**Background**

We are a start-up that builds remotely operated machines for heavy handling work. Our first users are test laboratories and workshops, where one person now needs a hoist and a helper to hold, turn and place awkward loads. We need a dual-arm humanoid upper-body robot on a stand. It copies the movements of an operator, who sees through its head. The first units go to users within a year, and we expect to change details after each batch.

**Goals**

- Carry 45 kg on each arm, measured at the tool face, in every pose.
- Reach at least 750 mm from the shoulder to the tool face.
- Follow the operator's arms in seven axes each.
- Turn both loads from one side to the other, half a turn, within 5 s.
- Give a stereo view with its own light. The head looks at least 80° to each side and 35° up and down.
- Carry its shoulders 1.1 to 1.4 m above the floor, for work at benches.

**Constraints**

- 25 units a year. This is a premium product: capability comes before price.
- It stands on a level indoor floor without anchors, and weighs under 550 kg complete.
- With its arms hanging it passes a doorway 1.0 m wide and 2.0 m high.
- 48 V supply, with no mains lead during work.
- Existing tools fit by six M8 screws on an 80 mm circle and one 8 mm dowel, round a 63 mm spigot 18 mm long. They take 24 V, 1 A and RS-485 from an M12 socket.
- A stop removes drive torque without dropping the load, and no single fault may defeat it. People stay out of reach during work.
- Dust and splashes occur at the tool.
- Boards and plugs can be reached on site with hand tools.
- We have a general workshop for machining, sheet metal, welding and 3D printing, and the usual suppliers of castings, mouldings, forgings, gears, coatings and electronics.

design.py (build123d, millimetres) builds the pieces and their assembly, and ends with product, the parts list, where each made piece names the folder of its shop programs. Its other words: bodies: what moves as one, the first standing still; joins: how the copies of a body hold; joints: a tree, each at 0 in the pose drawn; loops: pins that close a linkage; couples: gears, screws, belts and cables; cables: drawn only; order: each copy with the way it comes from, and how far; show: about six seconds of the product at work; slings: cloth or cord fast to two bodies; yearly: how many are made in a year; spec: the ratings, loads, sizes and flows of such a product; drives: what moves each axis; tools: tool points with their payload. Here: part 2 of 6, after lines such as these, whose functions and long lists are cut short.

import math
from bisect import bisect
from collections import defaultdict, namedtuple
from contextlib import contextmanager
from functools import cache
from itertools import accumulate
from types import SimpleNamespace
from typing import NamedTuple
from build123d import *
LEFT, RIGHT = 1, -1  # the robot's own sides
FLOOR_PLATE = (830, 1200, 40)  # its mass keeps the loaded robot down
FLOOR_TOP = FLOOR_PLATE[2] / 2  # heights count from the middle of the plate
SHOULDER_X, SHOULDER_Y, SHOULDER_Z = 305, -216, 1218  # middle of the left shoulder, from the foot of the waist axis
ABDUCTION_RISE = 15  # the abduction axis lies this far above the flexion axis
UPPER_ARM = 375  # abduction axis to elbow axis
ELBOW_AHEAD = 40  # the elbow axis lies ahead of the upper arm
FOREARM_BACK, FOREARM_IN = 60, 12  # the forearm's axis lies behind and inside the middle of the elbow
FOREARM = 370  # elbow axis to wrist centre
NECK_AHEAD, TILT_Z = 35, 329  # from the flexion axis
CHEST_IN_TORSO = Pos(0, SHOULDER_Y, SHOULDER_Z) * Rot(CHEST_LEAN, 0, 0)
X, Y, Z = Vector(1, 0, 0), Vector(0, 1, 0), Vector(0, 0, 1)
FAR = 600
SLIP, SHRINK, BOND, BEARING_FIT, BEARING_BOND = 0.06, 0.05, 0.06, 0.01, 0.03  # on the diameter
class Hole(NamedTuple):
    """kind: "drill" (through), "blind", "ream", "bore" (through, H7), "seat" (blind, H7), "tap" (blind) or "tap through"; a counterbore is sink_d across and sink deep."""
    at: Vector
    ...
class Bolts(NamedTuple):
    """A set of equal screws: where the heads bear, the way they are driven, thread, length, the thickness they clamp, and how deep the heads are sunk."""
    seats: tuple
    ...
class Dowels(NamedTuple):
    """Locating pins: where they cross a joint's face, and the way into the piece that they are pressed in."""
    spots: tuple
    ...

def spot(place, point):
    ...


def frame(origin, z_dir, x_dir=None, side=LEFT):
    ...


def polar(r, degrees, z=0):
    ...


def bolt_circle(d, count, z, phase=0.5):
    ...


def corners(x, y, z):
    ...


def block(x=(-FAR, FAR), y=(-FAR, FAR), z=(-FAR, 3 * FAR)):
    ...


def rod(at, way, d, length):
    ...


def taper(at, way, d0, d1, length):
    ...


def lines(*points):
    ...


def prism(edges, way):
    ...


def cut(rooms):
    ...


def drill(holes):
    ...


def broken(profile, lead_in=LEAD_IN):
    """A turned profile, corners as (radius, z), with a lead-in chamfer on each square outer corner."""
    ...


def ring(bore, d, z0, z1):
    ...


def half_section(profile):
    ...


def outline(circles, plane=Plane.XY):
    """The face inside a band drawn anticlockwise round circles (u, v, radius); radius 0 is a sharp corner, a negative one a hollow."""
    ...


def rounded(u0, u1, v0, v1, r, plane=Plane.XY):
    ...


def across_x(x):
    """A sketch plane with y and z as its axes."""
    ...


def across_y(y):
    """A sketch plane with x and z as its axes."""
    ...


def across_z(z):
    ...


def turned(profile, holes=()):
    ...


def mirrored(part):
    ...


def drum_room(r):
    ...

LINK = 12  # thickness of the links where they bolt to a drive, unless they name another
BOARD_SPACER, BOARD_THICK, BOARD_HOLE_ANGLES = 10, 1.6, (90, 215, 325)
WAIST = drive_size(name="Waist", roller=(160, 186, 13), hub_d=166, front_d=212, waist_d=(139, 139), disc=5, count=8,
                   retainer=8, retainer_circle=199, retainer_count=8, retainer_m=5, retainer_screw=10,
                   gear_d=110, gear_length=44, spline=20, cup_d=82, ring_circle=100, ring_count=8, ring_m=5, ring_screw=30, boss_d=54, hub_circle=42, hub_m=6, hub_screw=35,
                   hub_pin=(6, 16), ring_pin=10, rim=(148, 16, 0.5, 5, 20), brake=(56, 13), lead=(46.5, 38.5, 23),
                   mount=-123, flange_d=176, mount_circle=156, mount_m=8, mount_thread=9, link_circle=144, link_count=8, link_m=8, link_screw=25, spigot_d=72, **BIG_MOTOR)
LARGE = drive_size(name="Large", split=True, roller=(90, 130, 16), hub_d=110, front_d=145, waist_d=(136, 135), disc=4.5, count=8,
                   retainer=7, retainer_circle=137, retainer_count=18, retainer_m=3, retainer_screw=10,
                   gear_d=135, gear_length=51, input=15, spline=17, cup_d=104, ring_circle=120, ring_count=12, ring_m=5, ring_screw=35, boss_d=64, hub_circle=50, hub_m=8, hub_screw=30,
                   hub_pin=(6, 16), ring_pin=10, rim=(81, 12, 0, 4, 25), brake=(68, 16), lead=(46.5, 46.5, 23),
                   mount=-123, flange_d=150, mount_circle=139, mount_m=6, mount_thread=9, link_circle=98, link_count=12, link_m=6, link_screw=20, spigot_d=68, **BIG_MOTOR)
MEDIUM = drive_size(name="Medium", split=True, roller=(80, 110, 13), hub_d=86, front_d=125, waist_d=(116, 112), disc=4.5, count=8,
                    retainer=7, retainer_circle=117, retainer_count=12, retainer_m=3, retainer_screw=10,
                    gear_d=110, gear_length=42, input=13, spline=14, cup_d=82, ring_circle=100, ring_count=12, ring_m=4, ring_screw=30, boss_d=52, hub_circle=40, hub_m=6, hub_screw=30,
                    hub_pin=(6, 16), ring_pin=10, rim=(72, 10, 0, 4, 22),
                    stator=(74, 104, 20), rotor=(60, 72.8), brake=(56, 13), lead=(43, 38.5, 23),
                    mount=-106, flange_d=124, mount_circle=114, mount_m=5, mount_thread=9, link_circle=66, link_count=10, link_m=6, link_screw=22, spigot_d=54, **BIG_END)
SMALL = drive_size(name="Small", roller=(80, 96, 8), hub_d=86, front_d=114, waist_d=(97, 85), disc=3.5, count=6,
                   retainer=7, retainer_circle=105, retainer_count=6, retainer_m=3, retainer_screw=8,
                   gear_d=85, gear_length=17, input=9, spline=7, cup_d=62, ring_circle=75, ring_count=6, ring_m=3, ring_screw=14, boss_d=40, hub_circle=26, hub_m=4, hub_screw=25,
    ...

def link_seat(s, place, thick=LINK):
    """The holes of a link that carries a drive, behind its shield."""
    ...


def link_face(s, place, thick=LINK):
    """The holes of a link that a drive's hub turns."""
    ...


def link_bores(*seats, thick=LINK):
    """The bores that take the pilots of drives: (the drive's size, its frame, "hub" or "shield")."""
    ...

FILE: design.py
# ---------------------------------------------------------------- pedestal and waist
FOOT_HALF, FOOT_FRONT, FOOT_BACK, FOOT_THICK = 190, -125, 260, 12
FOOT_TOP = FLOOR_TOP + FOOT_THICK
COLUMN, COLUMN_WALL, COLUMN_R, COLUMN_TOP = 140, 6, 12, 400
GUSSET, GUSSET_THICK, GUSSET_Y = (80, 85), 8, -50
TOP_PLATE_D, TOP_PLATE_THICK, TOP_PLATE_BORE = 372, 8, 104
FLANGE_FOOT, FLANGE_RIM, FLANGE_TOP, FLANGE_D = COLUMN_TOP + TOP_PLATE_THICK, 423, 447, 362
BAND_D, BAND_TOP, BAND_FLARE = 260, 537, 8
WAIST_Z = FLANGE_TOP - WAIST.mount
BRACKET = (186, 45, 5, 250, 330)  # width, depth, wall, y of its back, top z
BRACKET_FOOT = (118, 190, 260, 6)  # half width, from y, to y, thickness
BATTERY = (188, 250, 350, 87, 191)  # half length, from y, to y, from z, to z
HANDLE = (228, 66, 209, 12, 8)  # half length, from z, to z, width of its bars, thickness
DISCONNECT = (107, 250, 320, 215, 325)
MAIN_CABLE_Z, PANEL_Z, PANEL_THREAD = 262, 292, 22
GLANDS = {"plus": (-32, MAIN_CABLE_Z), "minus": (0, MAIN_CABLE_Z), "waist": (32, MAIN_CABLE_Z), "safety": (-16, 232), "converter": (16, 232)}  # x and z
# Round, keyed, screw-locked connectors. The disconnect unit's five sockets stand through the bracket, toward the column
OUTLETS = {"plus": (-45, 292), "minus": (0, 292), "waist": (45, 292), "safety": (-22.5, 252), "converter": (22.5, 252)}
LEAD_PLUGS = {"plus": "Plus plug", "minus": "Minus plug", "waist": "Waist plug", "safety": "Safety plug", "converter": "Converter plug"}
LEAD_PLUG, BATTERY_PLUG, PLUG_THREAD = (23, 27, 55), (32, 38, 65), 10  # thread, diameter and length; and how far a plug screws on
SOCKET_REACH, BATTERY_SOCKET_Z, BATTERY_GLAND = 20, 139, (238, 30, 28)  # the gland's height, diameter and length
PANEL_X = {"Charge socket": -60, "Main switch": 0, "Station socket": 60}  # on the back of the disconnect unit
BATTERY_LID, BATTERY_SCREWS = 14, ((118, 270), (140, 270), (118, 330), (140, 330))  # the seam of each end cap, and the screw heads in the battery's top
HATCH, HATCH_COVER = (42, 292, 386), (56, 284, 392, 2)  # half width, from z, to z, thickness: the way to the waist's board and plugs
KEYHOLE = (338, 10, 352, 7)  # in the column's front: z and diameter of its eye, z and width of its slot's end
FOOT_WASHER = (13, 32, 3)
FOOT_BOLTS = Bolts(tuple(Vector(x, y, FOOT_TOP + FOOT_WASHER[2]) for x in (-170, 170) for y in (-105, 235)), -Z, 12, 30, FOOT_THICK + FOOT_WASHER[2])
BRACKET_BOLTS = Bolts(tuple(Vector(x, y, FOOT_TOP + BRACKET_FOOT[3] + 1.6) for x in (-106, 106) for y in (203, 242)), -Z, 8, 18, BRACKET_FOOT[3] + 1.6)
BATTERY_BOLTS = Bolts(tuple(Vector(x, BRACKET[3] - BRACKET[2], z) for x in (-60, 60) for z in (105, 173)), Y, 6, 14, BRACKET[2])
DISCONNECT_BOLTS = BATTERY_BOLTS._replace(seats=tuple(Vector(x, BRACKET[3] - BRACKET[2], z) for x in (-74, 74) for z in (235, 305)))
HANDLE_BOLTS = Bolts(tuple(Vector(x, BATTERY[2] + HANDLE[4], z) for x in (-60, 60) for z in (105, 173)), -Y, 6, 16, HANDLE[4])
FLANGE_BOLTS = Bolts(bolt_circle(280, 8, COLUMN_TOP), Z, 10, 25, TOP_PLATE_THICK)
BAND_BOLTS = Bolts(bolt_circle(236, 4, FLANGE_TOP + 5), -Z, 4, 12, 5)
HATCH_BOLTS = Bolts(tuple(Vector(x, COLUMN / 2 + HATCH_COVER[3], z) for x in (-50, 50) for z in (300, 378)), -Y, 5, 8, HATCH_COVER[3])
WAIST_MOUNT = frame((0, 0, WAIST_Z), Z, -Y)

FLOOR_HOLES = FOOT_BOLTS.tapped() + [Hole(Vector(sx * x, sy * y, FLOOR_TOP), -Z, 7, FLOOR_PLATE[2]) for sx in (1, -1) for sy in (1, -1) for x in (362, 398) for y in (490, 570)]
FOOT_HOLES = BRACKET_BOLTS.tapped(FOOT_THICK)
GLAND_HOLES = [Hole(Vector(x, COLUMN / 2, z), -Y, 16, COLUMN_WALL, "tap through") for x, z in GLANDS.values()]
COLUMN_HOLES = GLAND_HOLES + HATCH_BOLTS.tapped(COLUMN_WALL)
HANDLE_HOLES = [Hole(Vector(x, BATTERY[2] + HANDLE[4] / 2, HANDLE[2]), -Z, 4, HANDLE[3]) for x in (-186, 186)]
BAND_HOLE = Hole(Vector(BAND_D / 2, 0, FLANGE_TOP + 18), -X, 10, 5.2)
BRACKET_HOLES = BATTERY_BOLTS.clear() + DISCONNECT_BOLTS.clear() + [Hole(Vector(x, BRACKET[3] - BRACKET[2], z), Y, 25, BRACKET[2]) for x, z in OUTLETS.values()]
FLANGE_PROFILE = [(0, FLANGE_TOP), (FLANGE_D / 2, FLANGE_TOP), (FLANGE_D / 2, FLANGE_RIM), (160, FLANGE_RIM), (160, FLANGE_FOOT), (122, FLANGE_FOOT), (122, FLANGE_TOP - LINK), (0, FLANGE_TOP - LINK)]
FLANGE_BORES = link_bores((WAIST, WAIST_MOUNT, "shield"))
FLANGE_HOLES = FLANGE_BOLTS.tapped() + BAND_BOLTS.tapped() + link_seat(WAIST, WAIST_MOUNT)
BAND_PROFILE = broken([(111, FLANGE_TOP), (BAND_D / 2 + BAND_FLARE, FLANGE_TOP), (BAND_D / 2 + BAND_FLARE, FLANGE_TOP + 1), (BAND_D / 2, FLANGE_TOP + BAND_FLARE),
                       (BAND_D / 2, BAND_TOP), (BAND_D / 2 - 5, BAND_TOP), (BAND_D / 2 - 5, FLANGE_TOP + 5), (111, FLANGE_TOP + 5)])


def make_floor_plate():
    width, length, thick = FLOOR_PLATE
    with BuildPart() as plate:
        extrude(rounded(-width / 2, width / 2, -length / 2, length / 2, 6, across_z(FLOOR_TOP)), thick, -Z)
        drill(FLOOR_HOLES)
    return plate.part


def make_pedestal_foot():
    with BuildPart() as foot:
        extrude(rounded(-FOOT_HALF, FOOT_HALF, FOOT_FRONT, FOOT_BACK, 5, across_z(FLOOR_TOP)), FOOT_THICK, Z)
        drill(FOOT_BOLTS.clear() + FOOT_HOLES)
    return foot.part


def make_column():
    with BuildPart() as column:
        with BuildSketch(across_z(FOOT_TOP)):
            RectangleRounded(COLUMN, COLUMN, COLUMN_R)
            RectangleRounded(COLUMN - 2 * COLUMN_WALL, COLUMN - 2 * COLUMN_WALL, COLUMN_R - COLUMN_WALL, mode=Mode.SUBTRACT)
        extrude(amount=COLUMN_TOP - FOOT_TOP)
        extrude(rounded(-HATCH[0], *HATCH, 10, across_y(COLUMN / 2)), COLUMN_WALL, -Y, mode=Mode.SUBTRACT)
        eye_z, eye_d, end_z, width = KEYHOLE
        extrude(outline([(0, eye_z, width / 2), (0, end_z, width / 2)], across_y(-COLUMN / 2)), COLUMN_WALL, Y, mode=Mode.SUBTRACT)
        cut(rod((0, -COLUMN / 2, eye_z), Y, eye_d, COLUMN_WALL))
        drill(COLUMN_HOLES)
    return column.part


def make_column_hatch():
    half, low, high, thick = HATCH_COVER
    with BuildPart() as hatch:
        extrude(rounded(-half, half, low, high, 6, across_y(COLUMN / 2)), thick, Y)
        drill(HATCH_BOLTS.clear())
    return hatch.part


def make_gusset():
    (long, high), toe, relief = GUSSET, 6, 10
    with BuildPart() as gusset:
        with BuildSketch():
            Polygon((relief, 0), (long, 0), (long, toe), (toe, high), (0, high), (0, relief), align=None)
        extrude(amount=GUSSET_THICK)
    return gusset.part


def make_top_plate():
    with BuildPart() as plate:
        with BuildSketch(across_z(COLUMN_TOP)):
            Circle(TOP_PLATE_D / 2)
            Circle(TOP_PLATE_BORE / 2, mode=Mode.SUBTRACT)
        extrude(amount=TOP_PLATE_THICK)
        drill(FLANGE_BOLTS.clear())
    return plate.part


def make_battery_bracket():
    width, depth, wall, back, top = BRACKET
    foot = FOOT_TOP + BRACKET_FOOT[3]
    with BuildPart() as bracket:
        add(block((-width / 2, width / 2), (back - depth, back), (foot, top)))
        cut(block((wall - width / 2, width / 2 - wall), (back - depth, back - wall), (foot, top)))
        drill(BRACKET_HOLES)
    return bracket.part


def make_bracket_foot():
    half, front, back, thick = BRACKET_FOOT
    with BuildPart() as foot:
        extrude(rounded(-half, half, front, back, 5, across_z(FOOT_TOP)), thick, Z)
        drill(BRACKET_BOLTS.clear())
    return foot.part


def make_battery_handle():
    half, low, high, bar, thick = HANDLE
    back = across_y(BATTERY[2])
    with BuildPart() as handle:
        extrude(rounded(-half, half, low, high, 20, back), thick, Y)
        for u in ((80, half - bar), (bar - half, -80)):
            extrude(rounded(*u, low + bar, high - bar, 9, back), thick, Y, mode=Mode.SUBTRACT)
        cut(rod((0, BATTERY[2], BATTERY_SOCKET_Z), Y, BATTERY_PLUG[1] + 6, thick))
        drill(HANDLE_BOLTS.clear() + HANDLE_HOLES)
    return handle.part


def make_battery():
    half, front, back, low, high = BATTERY
    with BuildPart() as battery:
        extrude(rounded(-half, half, low, high, 5, across_y(front)), back - front, Y)
        for sx in (1, -1):
            seam = sorted((sx * (half - BATTERY_LID), sx * (half - BATTERY_LID - 1)))
            cut(block(seam).cut(block(seam, (front + 1, back - 1), (low + 1, high - 1))))
            add([taper((sx * x, y, high), Z, 5.5, 4, 1.2) for x, y in BATTERY_SCREWS])
        add(rod((0, back, BATTERY_SOCKET_Z), Y, BATTERY_PLUG[0], SOCKET_REACH))
        drill(BATTERY_BOLTS.tapped() + HANDLE_BOLTS.tapped())
    return battery.part


def make_disconnect():
    half, front, back, low, high = DISCONNECT
    with BuildPart() as box:
        extrude(rounded(-half, half, low, high, 5, across_y(front)), back - front, Y)
        add([rod((x, front, z), -Y, LEAD_PLUG[0], SOCKET_REACH) for x, z in OUTLETS.values()] + [rod((0, back, BATTERY_GLAND[0]), Y, *BATTERY_GLAND[1:])])
        drill(DISCONNECT_BOLTS.tapped() + [Hole(Vector(x, back, PANEL_Z), -Y, PANEL_THREAD, 30) for x in PANEL_X.values()])
    return box.part


def make_round_plug(thread, d, length):
    """Coupling ring, body and strain relief; the socket's end is at z = 0."""
    return turned([(thread / 2, -PLUG_THREAD), (d / 2, -PLUG_THREAD), (d / 2, 8), (d / 2 - 2, 8), (d / 2 - 2, length - 25), (d / 4, length - PLUG_THREAD), (0, length - PLUG_THREAD), (0, 0), (thread / 2, 0)])


def make_stop_button():
    return turned([(0, -20), (PANEL_THREAD / 2, -20), (PANEL_THREAD / 2, 0), (15, 0), (15, 10), (9, 10), (9, 18), (20, 18), (20, 25), (14, 30), (0, 31)])


def make_main_switch():
    with BuildPart() as switch:
        revolve(half_section([(0, -20), (PANEL_THREAD / 2, -20), (PANEL_THREAD / 2, 0), (24, 0), (24, 8), (21, 11), (0, 11)]), Axis.Z)
        extrude(rounded(-20, 20, -5, 5, 4, across_z(11)), 16, Z)
    return switch.part


def make_panel_socket():
    return turned([(0, -20), (PANEL_THREAD / 2, -20), (PANEL_THREAD / 2, 0), (14, 0), (14, 3), (11, 3), (11, 16), (9, 16), (9, 4), (0, 4)])


def make_waist_flange():
    return turned(FLANGE_PROFILE, FLANGE_BORES + FLANGE_HOLES)


def make_waist_band():
    return turned(BAND_PROFILE, BAND_BOLTS.clear() + [BAND_HOLE])


# ---------------------------------------------------------------- spine and shoulder beam
SPINE_X = 49  # middle of each side plate
SPINE_FOOT_D, SPINE_FOOT_TOP = 240, WAIST_Z + LINK
SPINE_FRONT, SPINE_REAR = ((-72, 830), (-255, 1130)), ((62, 800), (-128, 1150))  # (y, z) of the leaning edges
SPINE_HEAD = 80  # reach of the plates round the flexion axis
SPINE_WINDOWS = [[(-42, 612), (40, 612), (35, 778), (-43, 778)], [(-46, 838), (20, 816), (-44, 932), (-105, 936)], [(-120, 960), (-58, 957), (-126, 1082), (-196, 1084)]]
WEB_THICK, WEB_SPAN = 6, (15, 345)
TRAY_THICK, TRAY_HALF, TRAY_SPAN = 5, 100, (70, 385)
BEAM_SPAN = (-78, 58)


def edge_frame(edge, out):
    """A frame on a leaning edge of the spine: y runs up the edge, z out of it."""
    (y0, z0), (y1, z1) = edge
    along = Vector(0, y1 - y0, z1 - z0).normalized()
    return frame((0, y0, z0), X.cross(along) * out, X * out)


WEB, TRAY = edge_frame(SPINE_FRONT, 1), edge_frame(SPINE_REAR, -1)
FLEXION_HUB_X = SPINE_X + LINK / 2 - LARGE.mount
FLEXION_MOUNT = ((FLEXION_HUB_X, 0, 0), X, (0, -0.45, 0.89))  # origin, axis and x of a drive's frame, on the left side
SPINE_BOLTS = Bolts(tuple(Vector(sx * SPINE_X, y, WAIST_Z + 6.5) for sx in (1, -1) for y in (-57, -19, 19, 57)), Z, 6, 20, LINK - 6.5, 6.5)
SLEEVE_BOLTS = Bolts(bolt_circle(226, 4, WAIST_Z), Z, 4, 20, LINK)
WEB_BOLTS = Bolts(tuple(Vector(sx * SPINE_X, v, WEB_THICK) for sx in (1, -1) for v in range(36, 325, 36)), -Z, 6, 16, WEB_THICK)
TRAY_BOLTS = Bolts(tuple(Vector(sx * SPINE_X, v, TRAY_THICK) for sx in (1, -1) for v in (78, 377)), -Z, 5, 14, TRAY_THICK)
BEAM_BOLTS = Bolts(tuple(Vector(sx * SPINE_X, y, SPINE_HEAD + LINK) for sx in (1, -1) for y in (-52, -24, 14, 46)), -Z, 6, 20, LINK)
POST_BOLTS = Bolts(bolt_circle(67, 4, SPINE_HEAD + LINK + 8), -Z, 4, 18, 8)
FOOT_DOWELS = Dowels(corners(SPINE_X, 38, SPINE_FOOT_TOP), Z)
BEAM_DOWELS = Dowels(tuple(Vector(sx * SPINE_X, y, SPINE_HEAD) for sx in (1, -1) for y in (-38, 30)), -Z)
GYRO_BOLTS = Bolts(tuple(Vector(sx * 15, 32, SPINE_HEAD + LINK + 10) for sx in (1, -1)), -Z, 3, 16, 10)
ABDOMEN_BOLTS = Bolts(tuple(Vector(sx * 24, v, 0) for sx in (1, -1) for v in (100, 250)), Z, 4, 14, WEB_THICK)
CHEST_BOLTS = ABDOMEN_BOLTS._replace(seats=tuple(Vector(sx * 24, 336, 0) for sx in (1, -1)))
LOWER_BACK_BOLTS = Bolts(tuple(Vector(sx * 88, v, TRAY_THICK + 5) for sx in (1, -1) for v in (85, 200)), -Z, 4, 10, 5)
UPPER_BACK_BOLTS = LOWER_BACK_BOLTS._replace(seats=tuple(Vector(sx * 88, v, TRAY_THICK + 5) for sx in (1, -1) for v in (290, 372)))
# The side panels are screwed on from outside
PANEL_BOLTS = Bolts(tuple(Vector(SPINE_X + LINK / 2 + 4, y, z) for y, z in ((-8, 896), (-102, 1070), (-150, 1150))), -X, 4, 14, 4)
# Bought units on the tray: (half width, from, to along the tray, height), and the screws that hold them from the tray's other face.
CONTROLLER, VIDEO_COMPUTER, SWITCH, CONVERTER = (76, 90, 185, 30), (72, 205, 290, 44), (68, 310, 365, 28), (32, 290, 372, -24)
POWER_BOARD, POWER_BOARD_AT, ARM_PLUG_X = (72, 130), 170, 17  # 55 short of the converter, for the plugs and their bends
# The 24 V fuses lie beside the spine, behind a side panel. The outlets are on the board's outer edge: their places along it, and their fuses in A.
FUSE_BOARD, FUSE_BOARD_AT, FUSE_INLET = (38, 108), Vector(-78, 246, -BOARD_SPACER), (-9, 39)
FUSE_SCREWS = [(-14, 49), (14, 49), (-14, -49), (14, -49)]
BRANCHES = {"Controller": (-38, 2), "Safety": (-26, 1), "Video": (-14, 3), "Network": (-4, 1), "Lamp": (6, 1), "Fan A": (16, 0.5), "Fan B": (26, 0.5)}


def unit_bolts(unit):
    half, low, high, _ = unit
    return Bolts(tuple(Vector(sx * (half - 7), v, 0) for sx in (1, -1) for v in (low + 10, high - 10)), Z, 4, 10, TRAY_THICK)


CONVERTER_BOLTS = Bolts(tuple(Vector(sx * 25, 299, TRAY_THICK) for sx in (1, -1)), -Z, 4, 10, TRAY_THICK)
POWER_BOARD_BOLTS = Bolts(tuple(p + Y * POWER_BOARD_AT for p in corners(31, 60, -BOARD_SPACER - BOARD_THICK)), Z, 3, 16, BOARD_SPACER + BOARD_THICK)
FUSE_BOARD_BOLTS = Bolts(tuple(FUSE_BOARD_AT + Vector(x, y, -BOARD_THICK) for x, y in FUSE_SCREWS), Z, 3, 16, BOARD_SPACER + BOARD_THICK)
TRAY_CABLE_HOLE = Hole(Vector(0, 195, TRAY_THICK), -Z, 18, TRAY_THICK)

SPINE_FOOT_PROFILE = broken(ring(WAIST.spigot_d, SPINE_FOOT_D, WAIST_Z, SPINE_FOOT_TOP))
SPINE_FOOT_HOLES = link_face(WAIST, WAIST_MOUNT) + SPINE_BOLTS.clear() + SLEEVE_BOLTS.clear() + FOOT_DOWELS.loose(LINK)
LEFT_SPINE = Pos(-SPINE_X, 0, 0)
SPINE_SIDE_BORES = link_bores((LARGE, LEFT_SPINE * CHEST_IN_TORSO * frame(*FLEXION_MOUNT), "shield"))
SPINE_SIDE_HOLES = (link_seat(LARGE, LEFT_SPINE * CHEST_IN_TORSO * frame(*FLEXION_MOUNT)) + PANEL_BOLTS.within(LEFT_SPINE).tapped(LINK)
                    + [h for bolts in (SPINE_BOLTS, WEB_BOLTS.within(WEB), TRAY_BOLTS.within(TRAY), BEAM_BOLTS.within(CHEST_IN_TORSO)) for h in bolts.within(LEFT_SPINE).tapped() if abs(h.at.X) < 1]
                    + [h for dowels in (FOOT_DOWELS, BEAM_DOWELS.within(CHEST_IN_TORSO)) for h in dowels.within(LEFT_SPINE).tight() if abs(h.at.X) < 1])
WEB_HOLES = WEB_BOLTS.clear() + ABDOMEN_BOLTS.clear() + CHEST_BOLTS.clear()
BEAM_HOLES = BEAM_BOLTS.clear() + POST_BOLTS.within(Pos(0, -NECK_AHEAD)).tapped(LINK) + GYRO_BOLTS.tapped(LINK) + BEAM_DOWELS.loose(LINK)
TRAY_HOLES = (TRAY_BOLTS.clear() + CONVERTER_BOLTS.clear() + [h for unit in (CONTROLLER, VIDEO_COMPUTER, SWITCH) for h in unit_bolts(unit).clear()] + [TRAY_CABLE_HOLE]
              + [h for bolts in (POWER_BOARD_BOLTS, FUSE_BOARD_BOLTS, LOWER_BACK_BOLTS, UPPER_BACK_BOLTS) for h in bolts.tapped(TRAY_THICK)])


def make_spine_foot():
    return turned(SPINE_FOOT_PROFILE, SPINE_FOOT_HOLES)


def make_spine_side():
    head = [tuple(spot(CHEST_IN_TORSO, (0, y, z)))[1:] for y, z in ((SPINE_HEAD, SPINE_HEAD), (-SPINE_HEAD, SPINE_HEAD), (-SPINE_HEAD, -25))]
    with BuildPart() as side:
        with BuildSketch(across_x(-LINK / 2)) as plate:
            Polygon((-70, SPINE_FOOT_TOP), (70, SPINE_FOOT_TOP), *SPINE_REAR, *head, *SPINE_FRONT[::-1], align=None)
            fillet(plate.vertices().filter_by(lambda v: v.Y > SPINE_FOOT_TOP + 1), 20)
            for window in SPINE_WINDOWS:
                Polygon(*window, align=None, mode=Mode.SUBTRACT)
                fillet([v for v in plate.vertices() if any(math.dist((v.X, v.Y), p) < 0.01 for p in window)], 10)
        extrude(amount=LINK)
        drill(SPINE_SIDE_BORES + SPINE_SIDE_HOLES)
    return side.part


def make_spine_web():
    half = SPINE_X + LINK / 2 + 2
    with BuildPart() as web:
        extrude(rounded(-half, half, *WEB_SPAN, 6), WEB_THICK, Z)
        for span in ((35, 85), (118, 232), (268, 318)):
            extrude(rounded(-22, 22, *span, 12), WEB_THICK, Z, mode=Mode.SUBTRACT)
        drill(WEB_HOLES)
    return web.part


def make_shoulder_beam():
    half = SPINE_X + LINK / 2 + 2
    with BuildPart() as beam:
        extrude(rounded(-half, half, *BEAM_SPAN, 14, across_z(SPINE_HEAD)), LINK, Z)
        cut(rod((0, -NECK_AHEAD, SPINE_HEAD), Z, 46, LINK))
        drill(BEAM_HOLES)
    return beam.part


def make_electronics_tray():
    with BuildPart() as tray:
        extrude(rounded(-TRAY_HALF, TRAY_HALF, *TRAY_SPAN, 8), TRAY_THICK, Z)
        drill(TRAY_HOLES)
    return tray.part


def make_tray_unit(unit, bolts):
    half, low, high, height = unit
    with BuildPart() as box:
        extrude(rounded(-half, half, low, high, 3, across_z(TRAY_THICK if height > 0 else height)), abs(height), Z)
        drill(bolts.tapped())
    return box.part


def make_inertial_sensor():
    with BuildPart() as sensor:
        extrude(rounded(-20, 20, 20, 44, 3, across_z(SPINE_HEAD + LINK)), GYRO_BOLTS.grip, Z)
        drill(GYRO_BOLTS.clear())
    return sensor.part


def rectangular_board(width, length, screws, apron=0):
    with BuildPart() as board:
        with BuildSketch():
            with Locations((0, -apron / 2)):
                RectangleRounded(width, length + apron, 2)
            with Locations(*screws):
                Circle(1.6, mode=Mode.SUBTRACT)
        extrude(amount=BOARD_THICK)
    return board.part


def make_power_board():
    return rectangular_board(*POWER_BOARD, corners(31, 60, 0))


def make_fuse_board():
    return rectangular_board(*FUSE_BOARD, FUSE_SCREWS)


# ---------------------------------------------------------------- links of the left arm
FILLET, LINK_BUSH = 10, (10, 12)  # each link is an L, cut from billet by a long cutter of twice this radius
# Each drive's frame (origin, axis, x) on the link that carries it, and on the link that it turns. The supply reaches a drive from its -x.
FLEXION_OUT = ((FLEXION_HUB_X - SHOULDER_X, 0, 0), X, Y)
ABDUCTION_Y, ROLL_Z, ELBOW_X, TWIST_Z = 96, -268, -66, -194  # the hubs' faces
YOKE_CABLE = Vector(-71, 0, -26)
ABDUCTION_MOUNT, ABDUCTION_OUT = ((0, ABDUCTION_Y, ABDUCTION_RISE), Y, Z * ABDUCTION_RISE - YOKE_CABLE), ((0, ABDUCTION_Y, 0), Y, Z)
ROLL_MOUNT, ROLL_OUT = ((0, 0, ROLL_Z), -Z, -Y), ((0, ELBOW_AHEAD, UPPER_ARM + ROLL_Z), -Z, -Y)
ELBOW_CABLE = Vector(0, ELBOW_AHEAD, 86)
ELBOW_MOUNT, ELBOW_OUT = ((ELBOW_X, 0, 0), -X, -ELBOW_CABLE), ((ELBOW_X, 0, 0), -X, (0, -0.5, 0.87))
TWIST_MOUNT, TWIST_OUT = ((-FOREARM_IN, FOREARM_BACK, TWIST_Z), -Z, X), ((0, 0, TWIST_Z), -Z, Y)

RING_FLOOR, RING_PILOT, COLLAR_R, COLLAR_SPAN, COLLAR_NOTCH = 30, 36, 86, (16, 48), 20  # heights from the flexion hub
RING_PROFILE = broken([(LARGE.spigot_d / 2, 0), (LARGE.hub_d / 2, 0), (LARGE.hub_d / 2, RING_FLOOR), ((RING_PILOT - SLIP) / 2, RING_FLOOR), ((RING_PILOT - SLIP) / 2, RING_FLOOR + 6),
                       (15, RING_FLOOR + 6), (15, RING_FLOOR - 6), (LARGE.spigot_d / 2, RING_FLOOR - 6)])
FLEXION_SEATS = [Vector(p.X, p.Y, 0) for p in LARGE.link_bolts.seats]
YOKE_BOLTS = Bolts(tuple(p + Z * (RING_FLOOR + LINK) for p in FLEXION_SEATS if p.X > -20), -Z, 6, 50, RING_FLOOR + LINK)
RING_BOLTS = Bolts(tuple(p + Z * 22 for p in FLEXION_SEATS if p.X < -20), -Z, 6, 30, 22, RING_FLOOR - 22)
RING_DOWEL = LARGE.hub_dowel.within(Pos(0, 0, RING_FLOOR))  # clocks the yoke
RING_HOLES = [h._replace(at=h.at - Z * LINK, depth=RING_FLOOR) for h in YOKE_BOLTS.clear()] + RING_BOLTS.clear() + LARGE.hub_dowel.loose() + RING_DOWEL.tight()

YOKE_X, YOKE_Y, YOKE_HALF = FLEXION_HUB_X - SHOULDER_X + RING_FLOOR, ABDUCTION_Y + LARGE.mount - LINK, LARGE.hub_d / 2  # outer faces of its two legs
HOOD_LUGS, PANEL_LUGS, LUG_R = [(-42, -57), (42, -57), (-22, 94)], [(71, -29), (40, 87)], 6.5
HOOD_BOLTS = Bolts(tuple(Vector(x, YOKE_Y + LINK + 4, z) for x, z in HOOD_LUGS), -Y, 4, 25, LINK + 4)
SHOULDER_PANEL_BOLTS = Bolts(tuple(Vector(x, YOKE_Y + LINK + 4, z) for x, z in PANEL_LUGS), -Y, 4, 14, 4)
YOKE_BORES = link_bores((LARGE, frame(*ABDUCTION_MOUNT), "shield")) + [Hole(X * YOKE_X, X, RING_PILOT, LINK + FILLET, "bore")]
YOKE_HOLES = ([h._replace(depth=LINK) for h in YOKE_BOLTS.within(frame(*FLEXION_OUT)).clear()] + link_seat(LARGE, frame(*ABDUCTION_MOUNT)) + HOOD_BOLTS.clear()
              + SHOULDER_PANEL_BOLTS.tapped(LINK) + RING_DOWEL.within(frame(*FLEXION_OUT)).loose(LINK) + [Hole(YOKE_CABLE + Y * YOKE_Y, Y, LINK_BUSH[1], LINK + FILLET)])

# The upper arm link's leg is a channel: a web and two ribs, with the trunk between them.
UPPER_SHELF_Z, UPPER_HALF, UPPER_HEAD_R = ROLL_Z - MEDIUM.mount, MEDIUM.flange_d / 2, 59
UPPER_SHELF, UPPER_LEG, UPPER_HEAD, UPPER_WEB = 22, 34, 20, 10  # thicknesses: the leg is UPPER_LEG over its ribs, and UPPER_HEAD above the axis
UPPER_CHANNEL, UPPER_WAY = (40, -58), (12, -108)  # half width and top z of the channel, and of the trunk's way through web and shelf
HUMP_BOLTS = Bolts(tuple(Vector(x, ABDUCTION_Y + UPPER_LEG + 4, z) for x in (-49, 49) for z in (-75, -132)), -Y, 4, 12, 4)
UPPER_LINK_BORES = link_bores((LARGE, frame(*ABDUCTION_OUT), "hub"), thick=UPPER_LEG) + link_bores((MEDIUM, frame(*ROLL_MOUNT), "shield"), thick=UPPER_SHELF)
UPPER_LINK_HOLES = link_face(LARGE, frame(*ABDUCTION_OUT), UPPER_LEG) + link_seat(MEDIUM, frame(*ROLL_MOUNT), UPPER_SHELF) + HUMP_BOLTS.tapped()

ELBOW_LEG = 17
ELBOW_SHELF_Z, ELBOW_LEG_X, ELBOW_HALF = UPPER_ARM + ROLL_Z, ELBOW_X - LARGE.mount + ELBOW_LEG, MEDIUM.hub_d / 2
ELBOW_REAR_BOLTS = Bolts(tuple(Vector(x, ELBOW_AHEAD + ELBOW_HALF + 4, ELBOW_SHELF_Z - LINK / 2) for x in (0, 32)), -Y, 4, 10, 4)
GUARD_BOLTS = Bolts(tuple(Vector(ELBOW_LEG_X + 12, y, z) for y, z in ((68, 74), (58, 96))), -X, 4, 20, 12)
OUTER_DRUM_BOLTS = Bolts(tuple(Vector(ELBOW_LEG_X + 4, y, z) for y, z in ((-53, 24), (-24, -53), (53, -24))), -X, 4, 14, 4)
ELBOW_LINK_BORES = link_bores((MEDIUM, frame(*ROLL_OUT), "hub")) + link_bores((LARGE, frame(*ELBOW_MOUNT), "shield"), thick=ELBOW_LEG)
ELBOW_LINK_HOLES = (link_face(MEDIUM, frame(*ROLL_OUT)) + link_seat(LARGE, frame(*ELBOW_MOUNT), ELBOW_LEG) + ELBOW_REAR_BOLTS.tapped() + GUARD_BOLTS.tapped() + OUTER_DRUM_BOLTS.tapped()
                    + [Hole(ELBOW_CABLE + X * ELBOW_LEG_X, -X, LINK_BUSH[1], ELBOW_LEG + FILLET)])

# The forearm link's leg is thick outward within the elbow's drum, and inward, by a haunch, below the drive.
ROOT_LEG, ROOT_BOSS_R, ROOT_HEAD_R, ROOT_HAUNCH = 18, 78, 58, (12, 29)
ROOT_SHELF_Z, ROOT_LEG_X, ROOT_HALF, ROOT_REAR = TWIST_Z - SMALL.mount, ELBOW_X - LINK, 34, 109
ROOT_WAY = ((32, -55), (57, -93), 7)  # ends and half width of the trunk's slot
ROOT_REAR_BOLTS = Bolts(tuple(Vector(x, ROOT_REAR + 4, ROOT_SHELF_Z + LINK / 2) for x in (-FOREARM_IN, 16)), -Y, 4, 10, 4)
INNER_DRUM_BOLTS = Bolts(tuple(Vector(ELBOW_X - ROOT_LEG - 3, y, z) for y, z in ((48, -38), (9, -60))), X, 4, 12, 3)
FOREARM_LINK_BORES = link_bores((LARGE, frame(*ELBOW_OUT), "hub"), thick=ROOT_LEG) + link_bores((SMALL, frame(*TWIST_MOUNT), "shield"))
FOREARM_LINK_HOLES = link_face(LARGE, frame(*ELBOW_OUT), ROOT_LEG) + link_seat(SMALL, frame(*TWIST_MOUNT)) + ROOT_REAR_BOLTS.tapped() + INNER_DRUM_BOLTS.tapped()


def root_fillet(corner, u, v, along, r=FILLET):
    """The fillet in the corner of a bracket, between the ways u and v."""
    a, b, middle = corner + u * r, corner + v * r, corner + (u + v) * r * (1 - math.sqrt(0.5))
    return prism([*lines(b, corner, a), Edge.make_three_point_arc(a, middle, b)], along)


def make_shoulder_ring():
    return turned(RING_PROFILE, RING_HOLES)


@cache
def make_left_shoulder_yoke():
    seat = (0, ABDUCTION_RISE, LARGE.flange_d / 2)
    lugs = [(x, z, LUG_R) for x, z in HOOD_LUGS + PANEL_LUGS]
    with BuildPart() as yoke:
        extrude(outline([(YOKE_Y, YOKE_HALF, 0), (YOKE_Y, -YOKE_HALF, 0), (0, 0, YOKE_HALF)], across_x(YOKE_X)), LINK, X)
        extrude(outline([(YOKE_X, -YOKE_HALF, 0), (-64, -YOKE_HALF - 10, -10), lugs[0], lugs[1], lugs[3], seat, lugs[4], lugs[2], (-73, YOKE_HALF + 10, -10), (YOKE_X, YOKE_HALF, 0)],
                        across_y(YOKE_Y)), LINK, Y)
        add(root_fillet(Vector(YOKE_X + LINK, YOKE_Y + LINK, -YOKE_HALF), X, Y, Z * 2 * YOKE_HALF))
        drill(YOKE_BORES + YOKE_HOLES)
    return yoke.part


def make_right_shoulder_yoke():
    return mirrored(make_left_shoulder_yoke())


def make_upper_arm_link():
    back, floor, (half, top), (way, way_top) = ABDUCTION_Y + UPPER_LEG, UPPER_SHELF_Z + UPPER_SHELF, UPPER_CHANNEL, UPPER_WAY
    with BuildPart() as link:
        extrude(outline([(-UPPER_HALF, UPPER_SHELF_Z, 0), (UPPER_HALF, UPPER_SHELF_Z, 0), (UPPER_HALF, floor + FILLET, 0), (0, 0, UPPER_HEAD_R), (-UPPER_HALF, floor + FILLET, 0)], across_y(ABDUCTION_Y)), UPPER_LEG, Y)
        extrude(outline([(UPPER_HALF, back, 0), (-UPPER_HALF, back, 0), (0, 0, UPPER_HALF)], across_z(UPPER_SHELF_Z)), UPPER_SHELF, Z)
        add(root_fillet(Vector(-UPPER_HALF, ABDUCTION_Y, floor), -Y, Z, X * 2 * UPPER_HALF))
        cut(block(y=(ABDUCTION_Y + UPPER_HEAD, back), z=(0, 2 * UPPER_HEAD_R)))
        extrude(rounded(-half, half, floor, top, 12, across_y(back)), UPPER_LEG - UPPER_WEB, -Y, mode=Mode.SUBTRACT)
        extrude(rounded(-way - 9, way + 9, top - 20, 0, 9, across_y(back)), UPPER_LEG - UPPER_HEAD + 2, -Y, mode=Mode.SUBTRACT)
        extrude(rounded(-way, way, floor - 12, way_top, 9, across_y(back)), UPPER_LEG + FILLET, -Y, mode=Mode.SUBTRACT)
        extrude(rounded(-way, way, 0, ABDUCTION_Y + 4, 9, across_z(UPPER_SHELF_Z)), UPPER_SHELF + FILLET, Z, mode=Mode.SUBTRACT)
        drill(UPPER_LINK_BORES + UPPER_LINK_HOLES)
    return link.part


@cache
def make_left_elbow_link():
    front, back = ELBOW_AHEAD - ELBOW_HALF, ELBOW_AHEAD + ELBOW_HALF
    with BuildPart() as link:
        extrude(outline([(ELBOW_LEG_X, front, 0), (ELBOW_LEG_X, back, 0), (-12, back - 32, 32), (-12, front + 32, 32)], across_z(ELBOW_SHELF_Z)), LINK, -Z)
        extrude(outline([(back, ELBOW_SHELF_Z, 0), (front, ELBOW_SHELF_Z, 0), (front - 10, 85, -10), (0, 0, LARGE.flange_d / 2), (back - 20, 80, 20)], across_x(ELBOW_LEG_X)), ELBOW_LEG, -X)
        add(root_fillet(Vector(ELBOW_LEG_X - ELBOW_LEG, front, ELBOW_SHELF_Z - LINK), -X, -Z, Y * 2 * ELBOW_HALF))
        drill(ELBOW_LINK_BORES + ELBOW_LINK_HOLES)
    return link.part


def make_right_elbow_link():
    return mirrored(make_left_elbow_link())


@cache
def make_left_forearm_link():
    front, back, floor, (foot, rise), (start, end, half) = FOREARM_BACK - ROOT_HALF, FOREARM_BACK + ROOT_HALF, ROOT_SHELF_Z + LINK, ROOT_HAUNCH, ROOT_WAY
    leg = outline([(front, ROOT_SHELF_Z, 0), (back, ROOT_SHELF_Z, 0), (back - 20, -70, 20), (0, 0, ROOT_HEAD_R), (front - 12, -86, -12)], across_x(ELBOW_X))
    haunch = Solid.extrude(outline([(ELBOW_X, floor + rise, 0), (ELBOW_X, floor - 1, 0), (ELBOW_X + FAR, floor - 1, 0), (ELBOW_X + FAR, floor, 0), (ELBOW_X + foot, floor + FILLET, -FILLET)], across_y(-FAR / 2)), Y * FAR)
    with BuildPart() as link:
        extrude(leg, LINK, -X)
        add(Solid.extrude(leg, -X * ROOT_LEG) & drum_room(ROOT_BOSS_R))
        extrude(outline([(ROOT_LEG_X, front, 0), (-53, front - 10, -10), (-27, 28, 16), (19, 28, 16), (19, ROOT_REAR - 16, 16), (-27, ROOT_REAR - 16, 16), (-53, back + 10, -10), (ROOT_LEG_X, back, 0)],
                        across_z(ROOT_SHELF_Z)), LINK, Z)
        add(Solid.extrude(leg, X * foot) & haunch)
        extrude(outline([(*start, half), (*end, half)], across_x(ELBOW_X - ROOT_LEG)), ROOT_LEG + foot, X, mode=Mode.SUBTRACT)
        drill(FOREARM_LINK_BORES + FOREARM_LINK_HOLES)
    return link.part


def make_right_forearm_link():
    return mirrored(make_left_forearm_link())


# ---------------------------------------------------------------- forearm frame and wrist
# Two ball screws push rods on the tool yoke: together they flex the wrist
# An M5 end screw, tightened to 8 kN, clamps bearing ring, rotor hub, brake hub and encoder cap against the ball screw's shoulder; a flat drives both hubs. The brake is screwed to the block.
# The rail plate's rib lies in a fitted groove of the block, the rails against its shoulders and the runners against the carriers' lips. The nuts are bonded last, in roomy bores, where the screws put them.
MEMBER_X, MEMBER_HALF, MEMBER_SPAN, MEMBER_SLOT = 60, 27, (-295, -137), 2.5
MEMBER_WINDOWS, MEMBER_SCREW_Y = ((-188, -147), (-238, -197), (-286, -247)), 21
BLOCK_Z, BLOCK_Y = (-255, -213), (-32, 27.5)
SCREW_X, SCREW_D, SCREW_LEAD, SCREW_END, SCREW_TOP, SCREW_FLAT = 28, 10, 2, -342, -213.5, 3.5
WRIST_MOTOR, WRIST_MOTOR_Z, WRIST_BRAKE_Z, THRUST = (8, 30, 50), (-241, -225), (-223, -213), (8, 22, 11)
KEEPER_THICK, STACK_FOOT, STACK_FIT = 3, BLOCK_Z[0] + THRUST[2], 0.02
HUB_D, BRAKE_HUB_TOP, BRAKE_EAR, BRAKE_EARS = 12, -215, (28.5, 3.2, 2.5), (0, 135, 225)  # an ear's reach, radius and thickness
WRIST_ENCODER, WRIST_ENCODER_Z, STOP_WASHER = (HUB_D, 18, 3), -211.5, (4.3, 15, 1.25)
CARRIER_HIGH, NUT_D, NUT_FLANGE, NUT_PLAY = 18, 20, 4, 0.3
RAIL, RUNNER, RUNNER_HOLES = (12, 12, 122), (27, 20, 58), 15  # roller guide of size 12, long runner: width, height over the rail's foot, length
RAIL_X, RAIL_Y, RAIL_LOW, RUNNER_RISE = 22, 55, -317.5, 16  # the runner's end lies this far above the middle of its nut
RUNNER_Y, RUNNER_Z = RAIL_Y - RUNNER[1], RUNNER_RISE + RUNNER[2] / 2
RAIL_PLATE, RIB_HALF, TONGUE, TONGUE_FILLET = (29, 5), 6.5, (13.5, 7), 6.5  # half widths and thicknesses
RIB_GROOVE, RIB_FIT, RAIL_SHOULDER, RUNNER_LIP, PLATE_NOSE = 2, 0.02, 3, 2, 4  # the plate's nose is rounded; the bellows' folds stay over 3 clear of it
UPPER_BALL, LOWER_BALL = (35, 25), (35, 35)  # x and y of a rod's ends, on the carrier and on the yoke
ROD_LENGTH, ROD_THICK, RACE_D, BALL_D, BALL_NECK = 68, 5, 19, 15, (9, 6.5)
EAR_X, PIN_D, NEEDLE, THRUST_WASHER = 48, 8, (12, 10), (8.2, 15, 1)
PIN_SEAT, CROSS_PLAY = PIN_D - 0.02, 0.1  # an undersize dowel reamer
NEEDLE_SEAT, RACE_SEAT = NEEDLE[0] - 0.03, RACE_D - 0.04  # R6 for the drawn cups and S7 for the races, which bear in aluminium
CROSS_HALF, CROSS_ARM, CROSS_HIGH, CROSS_BUSH = 16, 6.5, 14, (9, 11)
TOOL_YOKE_Z, SENSOR_Z, SENSOR_D = (-42, -32), -60, 68
PLATE_HALF, PLATE_Z, BOSS_D, BOSS_Z = 49, -74, 63, -92
TOOL_BLOCK = (35, 47, 90, 52, 11)  # half sizes of its body, height, half width and thickness of its flange
TOOL_BLOCK_TURN, TOOL_BLOCK_FILLET, SOCKET_D, SOCKET_LENGTH = -50, 6.5, 16, 16


def member_bolts(heights, m=5, length=16, slot=0):
    return Bolts(tuple(Vector(MEMBER_X + LINK - m - 0.5, y, z) for y in (-MEMBER_SCREW_Y, MEMBER_SCREW_Y) for z in heights), -X, m, length, LINK - m - 0.5 - slot, m + 0.5)


TOP_PLATE_BOLTS = member_bolts([TWIST_Z - LINK / 2], 5, 12, MEMBER_SLOT)
BLOCK_BOLTS, EAR_BOLTS, TAB_BOLTS = member_bolts([-221, -246]), member_bolts([-266, -287]), member_bolts([-148, -164], 3, 14)
HALF_TURN = Rot(0, 0, 180)
KEEPER_BOLTS = Bolts(tuple(p + X * x for x in (SCREW_X, -SCREW_X) for p in corners(11, 11, BLOCK_Z[0] - KEEPER_THICK)), Z, 3, 8, KEEPER_THICK)
RAIL_PLATE_BOLTS = Bolts(tuple(Vector(0, RAIL_Y, z) for z in (-221, -247)), -Y, 6, 40, RAIL_Y - BLOCK_Y[1] + RIB_GROOVE, RAIL_PLATE[1])
RAIL_BOLTS = Bolts(tuple(Vector(0, RAIL_Y + 2, RAIL_LOW + z) for z in (21, 61, 101)), -Y, 3, 8, 2, RAIL_PLATE[1] - 2)
RUNNER_BOLTS, RUNNER_THREAD = Bolts(tuple(Vector(p.X, RUNNER_Y - 3, RUNNER_Z + p.Y) for p in corners(RUNNER_HOLES / 2, RUNNER_HOLES / 2, 0)), Y, 4, 8, 3, TONGUE[1] - 3), 6.5
END_BOLT = Bolts((Z * WRIST_ENCODER_Z,), -Z, 5, 12, WRIST_ENCODER_Z - SCREW_TOP)
STOP_BOLT = Bolts((Z * (SCREW_END - STOP_WASHER[2]),), Z, 4, 8, STOP_WASHER[2])
WRIST_BRAKE_BOLTS = Bolts(tuple(polar(BRAKE_EAR[0], a, BLOCK_Z[1] + BRAKE_EAR[2]) for a in BRAKE_EARS), -Z, 3, 8, BRAKE_EAR[2])
SCREW_AXES = {k: Pos(k * SCREW_X, 0) * Rot(0, 0, 90 - 90 * k) for k in (LEFT, RIGHT)}
WRIST_BOARD, WRIST_BOARD_AT, WRIST_BOARD_APRON = (92, 42), Vector(0, BLOCK_Y[0] - 6, -234), 18  # the apron below the block holds the tool's circuits
WRIST_BOARD_BOLTS = Bolts(tuple(WRIST_BOARD_AT + Vector(p.X, -BOARD_THICK, p.Y) for p in corners(42, 17, 0)), Y, 3, 12, 6 + BOARD_THICK)
CUFF_BOLTS = Bolts(tuple(Vector(sx * (EAR_X + LINK / 2), -MEMBER_HALF + 1 - 4, -304) for sx in (1, -1)), Y, 3, 10, 4)
BALL_BOLT = Bolts((Vector(BALL_NECK[1], 0, 0),), -X, 5, 25, sum(BALL_NECK))
SENSOR_BOLTS = Bolts(corners(25, 9, TOOL_YOKE_Z[1] - 5.5), -Z, 5, 12, TOOL_YOKE_Z[1] - TOOL_YOKE_Z[0] - 5.5, 5.5)
PLATE_BOLTS = Bolts(bolt_circle(44, 6, SENSOR_Z - 13), Z, 5, 20, 13, SENSOR_Z - 13 - BOSS_Z)
YOKE_DOWELS, PLATE_DOWELS = Dowels(tuple(Vector(0, y, TOOL_YOKE_Z[0]) for y in (-24, 24)), Z), Dowels(bolt_circle(44, 2, SENSOR_Z, 0), -Z)
# The bellows' tray hangs on the yoke, ahead of the force sensor. The bright splash plate on the tool plate reaches under it without touching.
SPLASH_THICK, TRAY_FLOOR, TRAY_EAR = 3, 3, (30, 5.5)
TRAY_Z = SENSOR_Z + SPLASH_THICK + 1.5
SPLASH_BOLTS = Bolts(corners(40, 40, PLATE_Z), Z, 4, 18, SENSOR_Z - PLATE_Z)
BOOT_TRAY_BOLTS = Bolts(corners(TRAY_EAR[0], TRAY_EAR[0], TOOL_YOKE_Z[0] - 5), Z, 4, 14, 5)
TOOL_PATTERN = Bolts(bolt_circle(80, 6, PLATE_Z - TOOL_BLOCK[4], 0), Z, 8, 22, TOOL_BLOCK[4])  # six M8 on 80, with one dowel hole of 8
TOOL_BLOCK_BOLTS = TOOL_PATTERN._replace(seats=TOOL_PATTERN.seats[2::3]).within(Rot(0, 0, -TOOL_BLOCK_TURN))

MEMBER_HOLES = [h for bolts in (TOP_PLATE_BOLTS, BLOCK_BOLTS, EAR_BOLTS, TAB_BOLTS) for h in bolts.clear()]
FOREARM_PLATE_BORES = link_bores((SMALL, frame(*TWIST_OUT), "hub"))
FOREARM_PLATE_HOLES = link_face(SMALL, frame(*TWIST_OUT)) + TOP_PLATE_BOLTS.tapped() + TOP_PLATE_BOLTS.within(HALF_TURN).tapped()
LEAD_SLOT = (6, WRIST_MOTOR_Z[1] - 3)  # half width and floor of the open slot in each motor's seat, down which its leads slide with stator and brake
WRIST_MOTOR_PLUG, WRIST_BRAKE_PLUG, ENCODER_PLUG, TOOL_PLUG = (24, -234), (38, -234), (35, -227), (4.5, -269)  # x and z on the board's outer face
MOTOR_SEATS = [Hole(Vector(x, 0, BLOCK_Z[1]), -Z, WRIST_MOTOR[2] + BOND, BLOCK_Z[1] - WRIST_MOTOR_Z[0], "seat") for x in (SCREW_X, -SCREW_X)]
THRUST_SEATS = [Hole(Vector(x, 0, BLOCK_Z[0]), Z, *THRUST[1:], "seat") for x in (SCREW_X, -SCREW_X)]
WRIST_BLOCK_HOLES = (BLOCK_BOLTS.tapped() + BLOCK_BOLTS.within(HALF_TURN).tapped() + KEEPER_BOLTS.tapped() + RAIL_PLATE_BOLTS.tapped() + WRIST_BOARD_BOLTS.tapped()
                     + [h for axis in SCREW_AXES.values() for h in WRIST_BRAKE_BOLTS.within(axis).tapped()])
RAIL_PLATE_HOLES = RAIL_PLATE_BOLTS.clear() + [h for x in (RAIL_X, -RAIL_X) for h in RAIL_BOLTS.within(Pos(x, 0)).clear()]
EAR_HOLES = EAR_BOLTS.tapped(LINK) + [Hole(Vector(EAR_X + LINK, 0, -FOREARM), -X, NEEDLE_SEAT, LINK, "ream")] + [h for bolts in (CUFF_BOLTS, CUFF_BOLTS.within(HALF_TURN)) for h in bolts.tapped() if h.at.X > 0]
CARRIER_BORES = [Hole(Vector(SCREW_X, 0, CARRIER_HIGH / 2), -Z, NUT_D + NUT_PLAY, CARRIER_HIGH, "bore")]
CARRIER_HOLES = RUNNER_BOLTS.within(Pos(RAIL_X, 0)).clear() + BALL_BOLT.within(Pos(*UPPER_BALL)).tapped()
PUSH_ROD_BORES = [Hole(Vector(ROD_THICK / 2, 0, z), -X, RACE_SEAT, ROD_THICK, "bore") for z in (0, ROD_LENGTH)]
CROSS_ENDS = [face - THRUST_WASHER[2] - CROSS_PLAY for face in (EAR_X, CROSS_HALF)]
CROSS_HOLES = ([Hole(X * sx * CROSS_ENDS[0], -X * sx, PIN_SEAT, 14, "ream") for sx in (1, -1)] + [Hole(Y * sy * CROSS_ENDS[1], -Y * sy, PIN_SEAT, CROSS_ENDS[1] - 3.5, "ream") for sy in (1, -1)]
               + [Hole(Z * CROSS_HIGH / 2, -Z, CROSS_BUSH[1], CROSS_HIGH)])
TOOL_YOKE_HOLES = (SENSOR_BOLTS.clear() + [Hole(Vector(0, 0, TOOL_YOKE_Z[1]), -Z, 16, TOOL_YOKE_Z[1] - TOOL_YOKE_Z[0])] + [h for side in (LEFT, RIGHT) for h in BALL_BOLT.within(Pos(*LOWER_BALL)).on(side).tapped(12.5)]
                   + [Hole(Y * sy * (CROSS_HALF + NEEDLE[1]), -Y * sy, NEEDLE_SEAT, NEEDLE[1], "ream") for sy in (1, -1)]
                   + BOOT_TRAY_BOLTS.tapped(TOOL_YOKE_Z[1] - TOOL_YOKE_Z[0]) + YOKE_DOWELS.tight())
TOOL_PLATE_HOLES = (PLATE_BOLTS.clear() + PLATE_DOWELS.tight() + SPLASH_BOLTS.clear() + TOOL_PATTERN.tapped(SENSOR_Z - PLATE_Z)
                    + [Hole(Vector(0, 40, PLATE_Z), Z, 8, SENSOR_Z - PLATE_Z, "ream"), Hole(Z * BOSS_Z, Z, SOCKET_D, SENSOR_Z - BOSS_Z)])
TOOL_BLOCK_HOLES = TOOL_BLOCK_BOLTS.clear()
CARRIER_TRAVEL = (SCREW_END + CARRIER_HIGH / 2, BLOCK_Z[0] - KEEPER_THICK - NUT_FLANGE - CARRIER_HIGH / 2)


def make_side_member():
    with BuildPart() as member:
        extrude(rounded(-MEMBER_HALF, MEMBER_HALF, *MEMBER_SPAN, 7, across_x(MEMBER_X)), LINK, X)
        for span in MEMBER_WINDOWS:
            extrude(rounded(-14.5, 14.5, *span, 6, across_x(MEMBER_X)), LINK, X, mode=Mode.SUBTRACT)
        cut(block((MEMBER_X, MEMBER_X + MEMBER_SLOT), z=(TWIST_Z - LINK - SLIP / 2, TWIST_Z + SLIP / 2)))
        drill(MEMBER_HOLES)
    return member.part


def make_forearm_plate():
    with BuildPart() as plate:
        extrude(rounded(-MEMBER_X - MEMBER_SLOT, MEMBER_X + MEMBER_SLOT, -34, 34, 7, across_z(TWIST_Z)), LINK, -Z)
        drill(FOREARM_PLATE_BORES + FOREARM_PLATE_HOLES)
    return plate.part


def make_wrist_block():
    low, high = BLOCK_Z
    with BuildPart() as housing:
        extrude(rounded(-MEMBER_X, MEMBER_X, *BLOCK_Y, 3, across_z(low)), high - low, Z)
        cut([rod((x, 0, low), Z, THRUST[1] - 3, high - low) for x in (SCREW_X, -SCREW_X)])
        cut([block((x - LEAD_SLOT[0], x + LEAD_SLOT[0]), (BLOCK_Y[0], 0), (LEAD_SLOT[1], high)) for x in (SCREW_X, -SCREW_X)])
        cut(block((-RIB_HALF, RIB_HALF), (BLOCK_Y[1] - RIB_GROOVE, BLOCK_Y[1])))
        drill(MOTOR_SEATS + THRUST_SEATS + WRIST_BLOCK_HOLES)
    return housing.part


def make_bearing_keeper():
    with BuildPart() as keeper:
        extrude(rounded(-45, 45, -17, 17, 6, across_z(BLOCK_Z[0])), KEEPER_THICK, -Z)
        cut([rod((x, 0, BLOCK_Z[0]), -Z, THRUST[1] - 4, KEEPER_THICK) for x in (SCREW_X, -SCREW_X)])
        drill(KEEPER_BOLTS.clear())
    return keeper.part


def make_wrist_ear():
    half, top = MEMBER_HALF - 1, BLOCK_Z[0] - KEEPER_THICK - 1
    with BuildPart() as ear:
        extrude(outline([(half - 3, top - 3, 3), (3 - half, top - 3, 3), (10 - half, -310, 10), (0, -FOREARM, 12), (half - 10, -310, 10)], across_x(EAR_X)), LINK, X)
        drill(EAR_HOLES)
    return ear.part


@cache
def make_left_nut_carrier():
    """Holds a ball nut and the rod's upper ball; its tongue reaches up behind the block to the runner."""
    face, (half, thick), foot = UPPER_BALL[0] - BALL_NECK[0], TONGUE, RUNNER_RISE + 1
    inner, outer, front, top = RAIL_X - half, RAIL_X + half + RUNNER_LIP, RUNNER_Y - thick, RUNNER_Z + RUNNER_HOLES / 2 + 6
    tongue = outline([(inner, 0, 0), (face, 0, 0), (face + TONGUE_FILLET, foot - TONGUE_FILLET, -TONGUE_FILLET), (outer, foot, 0), (outer, top, 0), (inner, top, 0)], across_y(RUNNER_Y))
    root = root_fillet(Vector(inner, front, CARRIER_HIGH / 2), -Y, Z, X * 2 * half, TONGUE_FILLET)
    with BuildPart() as carrier:
        extrude(outline([(SCREW_X, 0, 13), (face + 6, 19, -6), (face, RUNNER_Y, 0), (inner, RUNNER_Y, 0), (inner + 8, 20, 8)], across_z(-CARRIER_HIGH / 2)), CARRIER_HIGH, Z)
        extrude(tongue, thick, -Y)
        add(Solid.extrude(tongue, -Y * (thick + TONGUE_FILLET)) & root)
        add(block((RAIL_X + RUNNER[0] / 2, outer), (RUNNER_Y, RUNNER_Y + RUNNER_LIP), (foot, top)))
        drill(CARRIER_BORES + CARRIER_HOLES)
    return carrier.part


def make_right_nut_carrier():
    return mirrored(make_left_nut_carrier())


def make_rail_plate():
    """A T-beam behind the wrist block. Its rib and the rails' seats and shoulders are milled in one holding."""
    (half, thick), top, rib, shoulder = RAIL_PLATE, RAIL_LOW + RAIL[2], RIB_HALF - RIB_FIT / 2, RAIL_X - RAIL[0] / 2
    back = RAIL_Y + thick
    with BuildPart() as plate:
        extrude(outline([(RAIL_Y, RAIL_LOW, 0), (back - PLATE_NOSE, RAIL_LOW + PLATE_NOSE, PLATE_NOSE), (back, top, 0), (RAIL_Y, top, 0)], across_x(-half)), 2 * half, X)
        add(block((-shoulder, shoulder), (RAIL_Y - RAIL_SHOULDER, RAIL_Y), (RAIL_LOW, top)))
        extrude(rounded(-rib, rib, RAIL_LOW + 3, BLOCK_Z[1], 2, across_y(RAIL_Y)), RAIL_PLATE_BOLTS.grip, -Y)
        drill(RAIL_PLATE_HOLES)
    return plate.part


def make_guide_rail():
    width, high, length = RAIL
    with BuildPart() as rail:
        add(block((-width / 2, width / 2), (RAIL_Y - high, RAIL_Y), (RAIL_LOW, RAIL_LOW + length)))
        cut([rod((x, RAIL_Y - high + 3, RAIL_LOW), Z, 2.4, length + 1) for x in (width / 2, -width / 2)])
        drill(RAIL_BOLTS.tapped())
    return rail.part


def make_guide_runner():
    (width, high, length), slot, top = RUNNER, RAIL[0] / 2 + 0.03, RAIL_Y - RAIL[1]
    with BuildPart() as runner:
        add(block((-width / 2, width / 2), (RUNNER_Y, RAIL_Y - 4), (RUNNER_RISE, RUNNER_RISE + length)))
        cut(block((-slot, slot), (top - 0.03, RAIL_Y)))
        add([rod((x, top + 3, RUNNER_RISE), Z, 2.34, length) for x in (RAIL[0] / 2, -RAIL[0] / 2)])
        drill(RUNNER_BOLTS.tapped(RUNNER_THREAD))
    return runner.part


def make_push_rod():
    """Along z, from the lower ball at the origin."""
    eye = RACE_D / 2 + 2
    with BuildPart() as link:
        extrude(outline([(0, 0, eye), (17, 18, -12), (17, ROD_LENGTH - 18, -12), (0, ROD_LENGTH, eye), (-17, ROD_LENGTH - 18, -12), (-17, 18, -12)], across_x(-ROD_THICK / 2)), ROD_THICK, X)
        drill(PUSH_ROD_BORES)
    return link.part
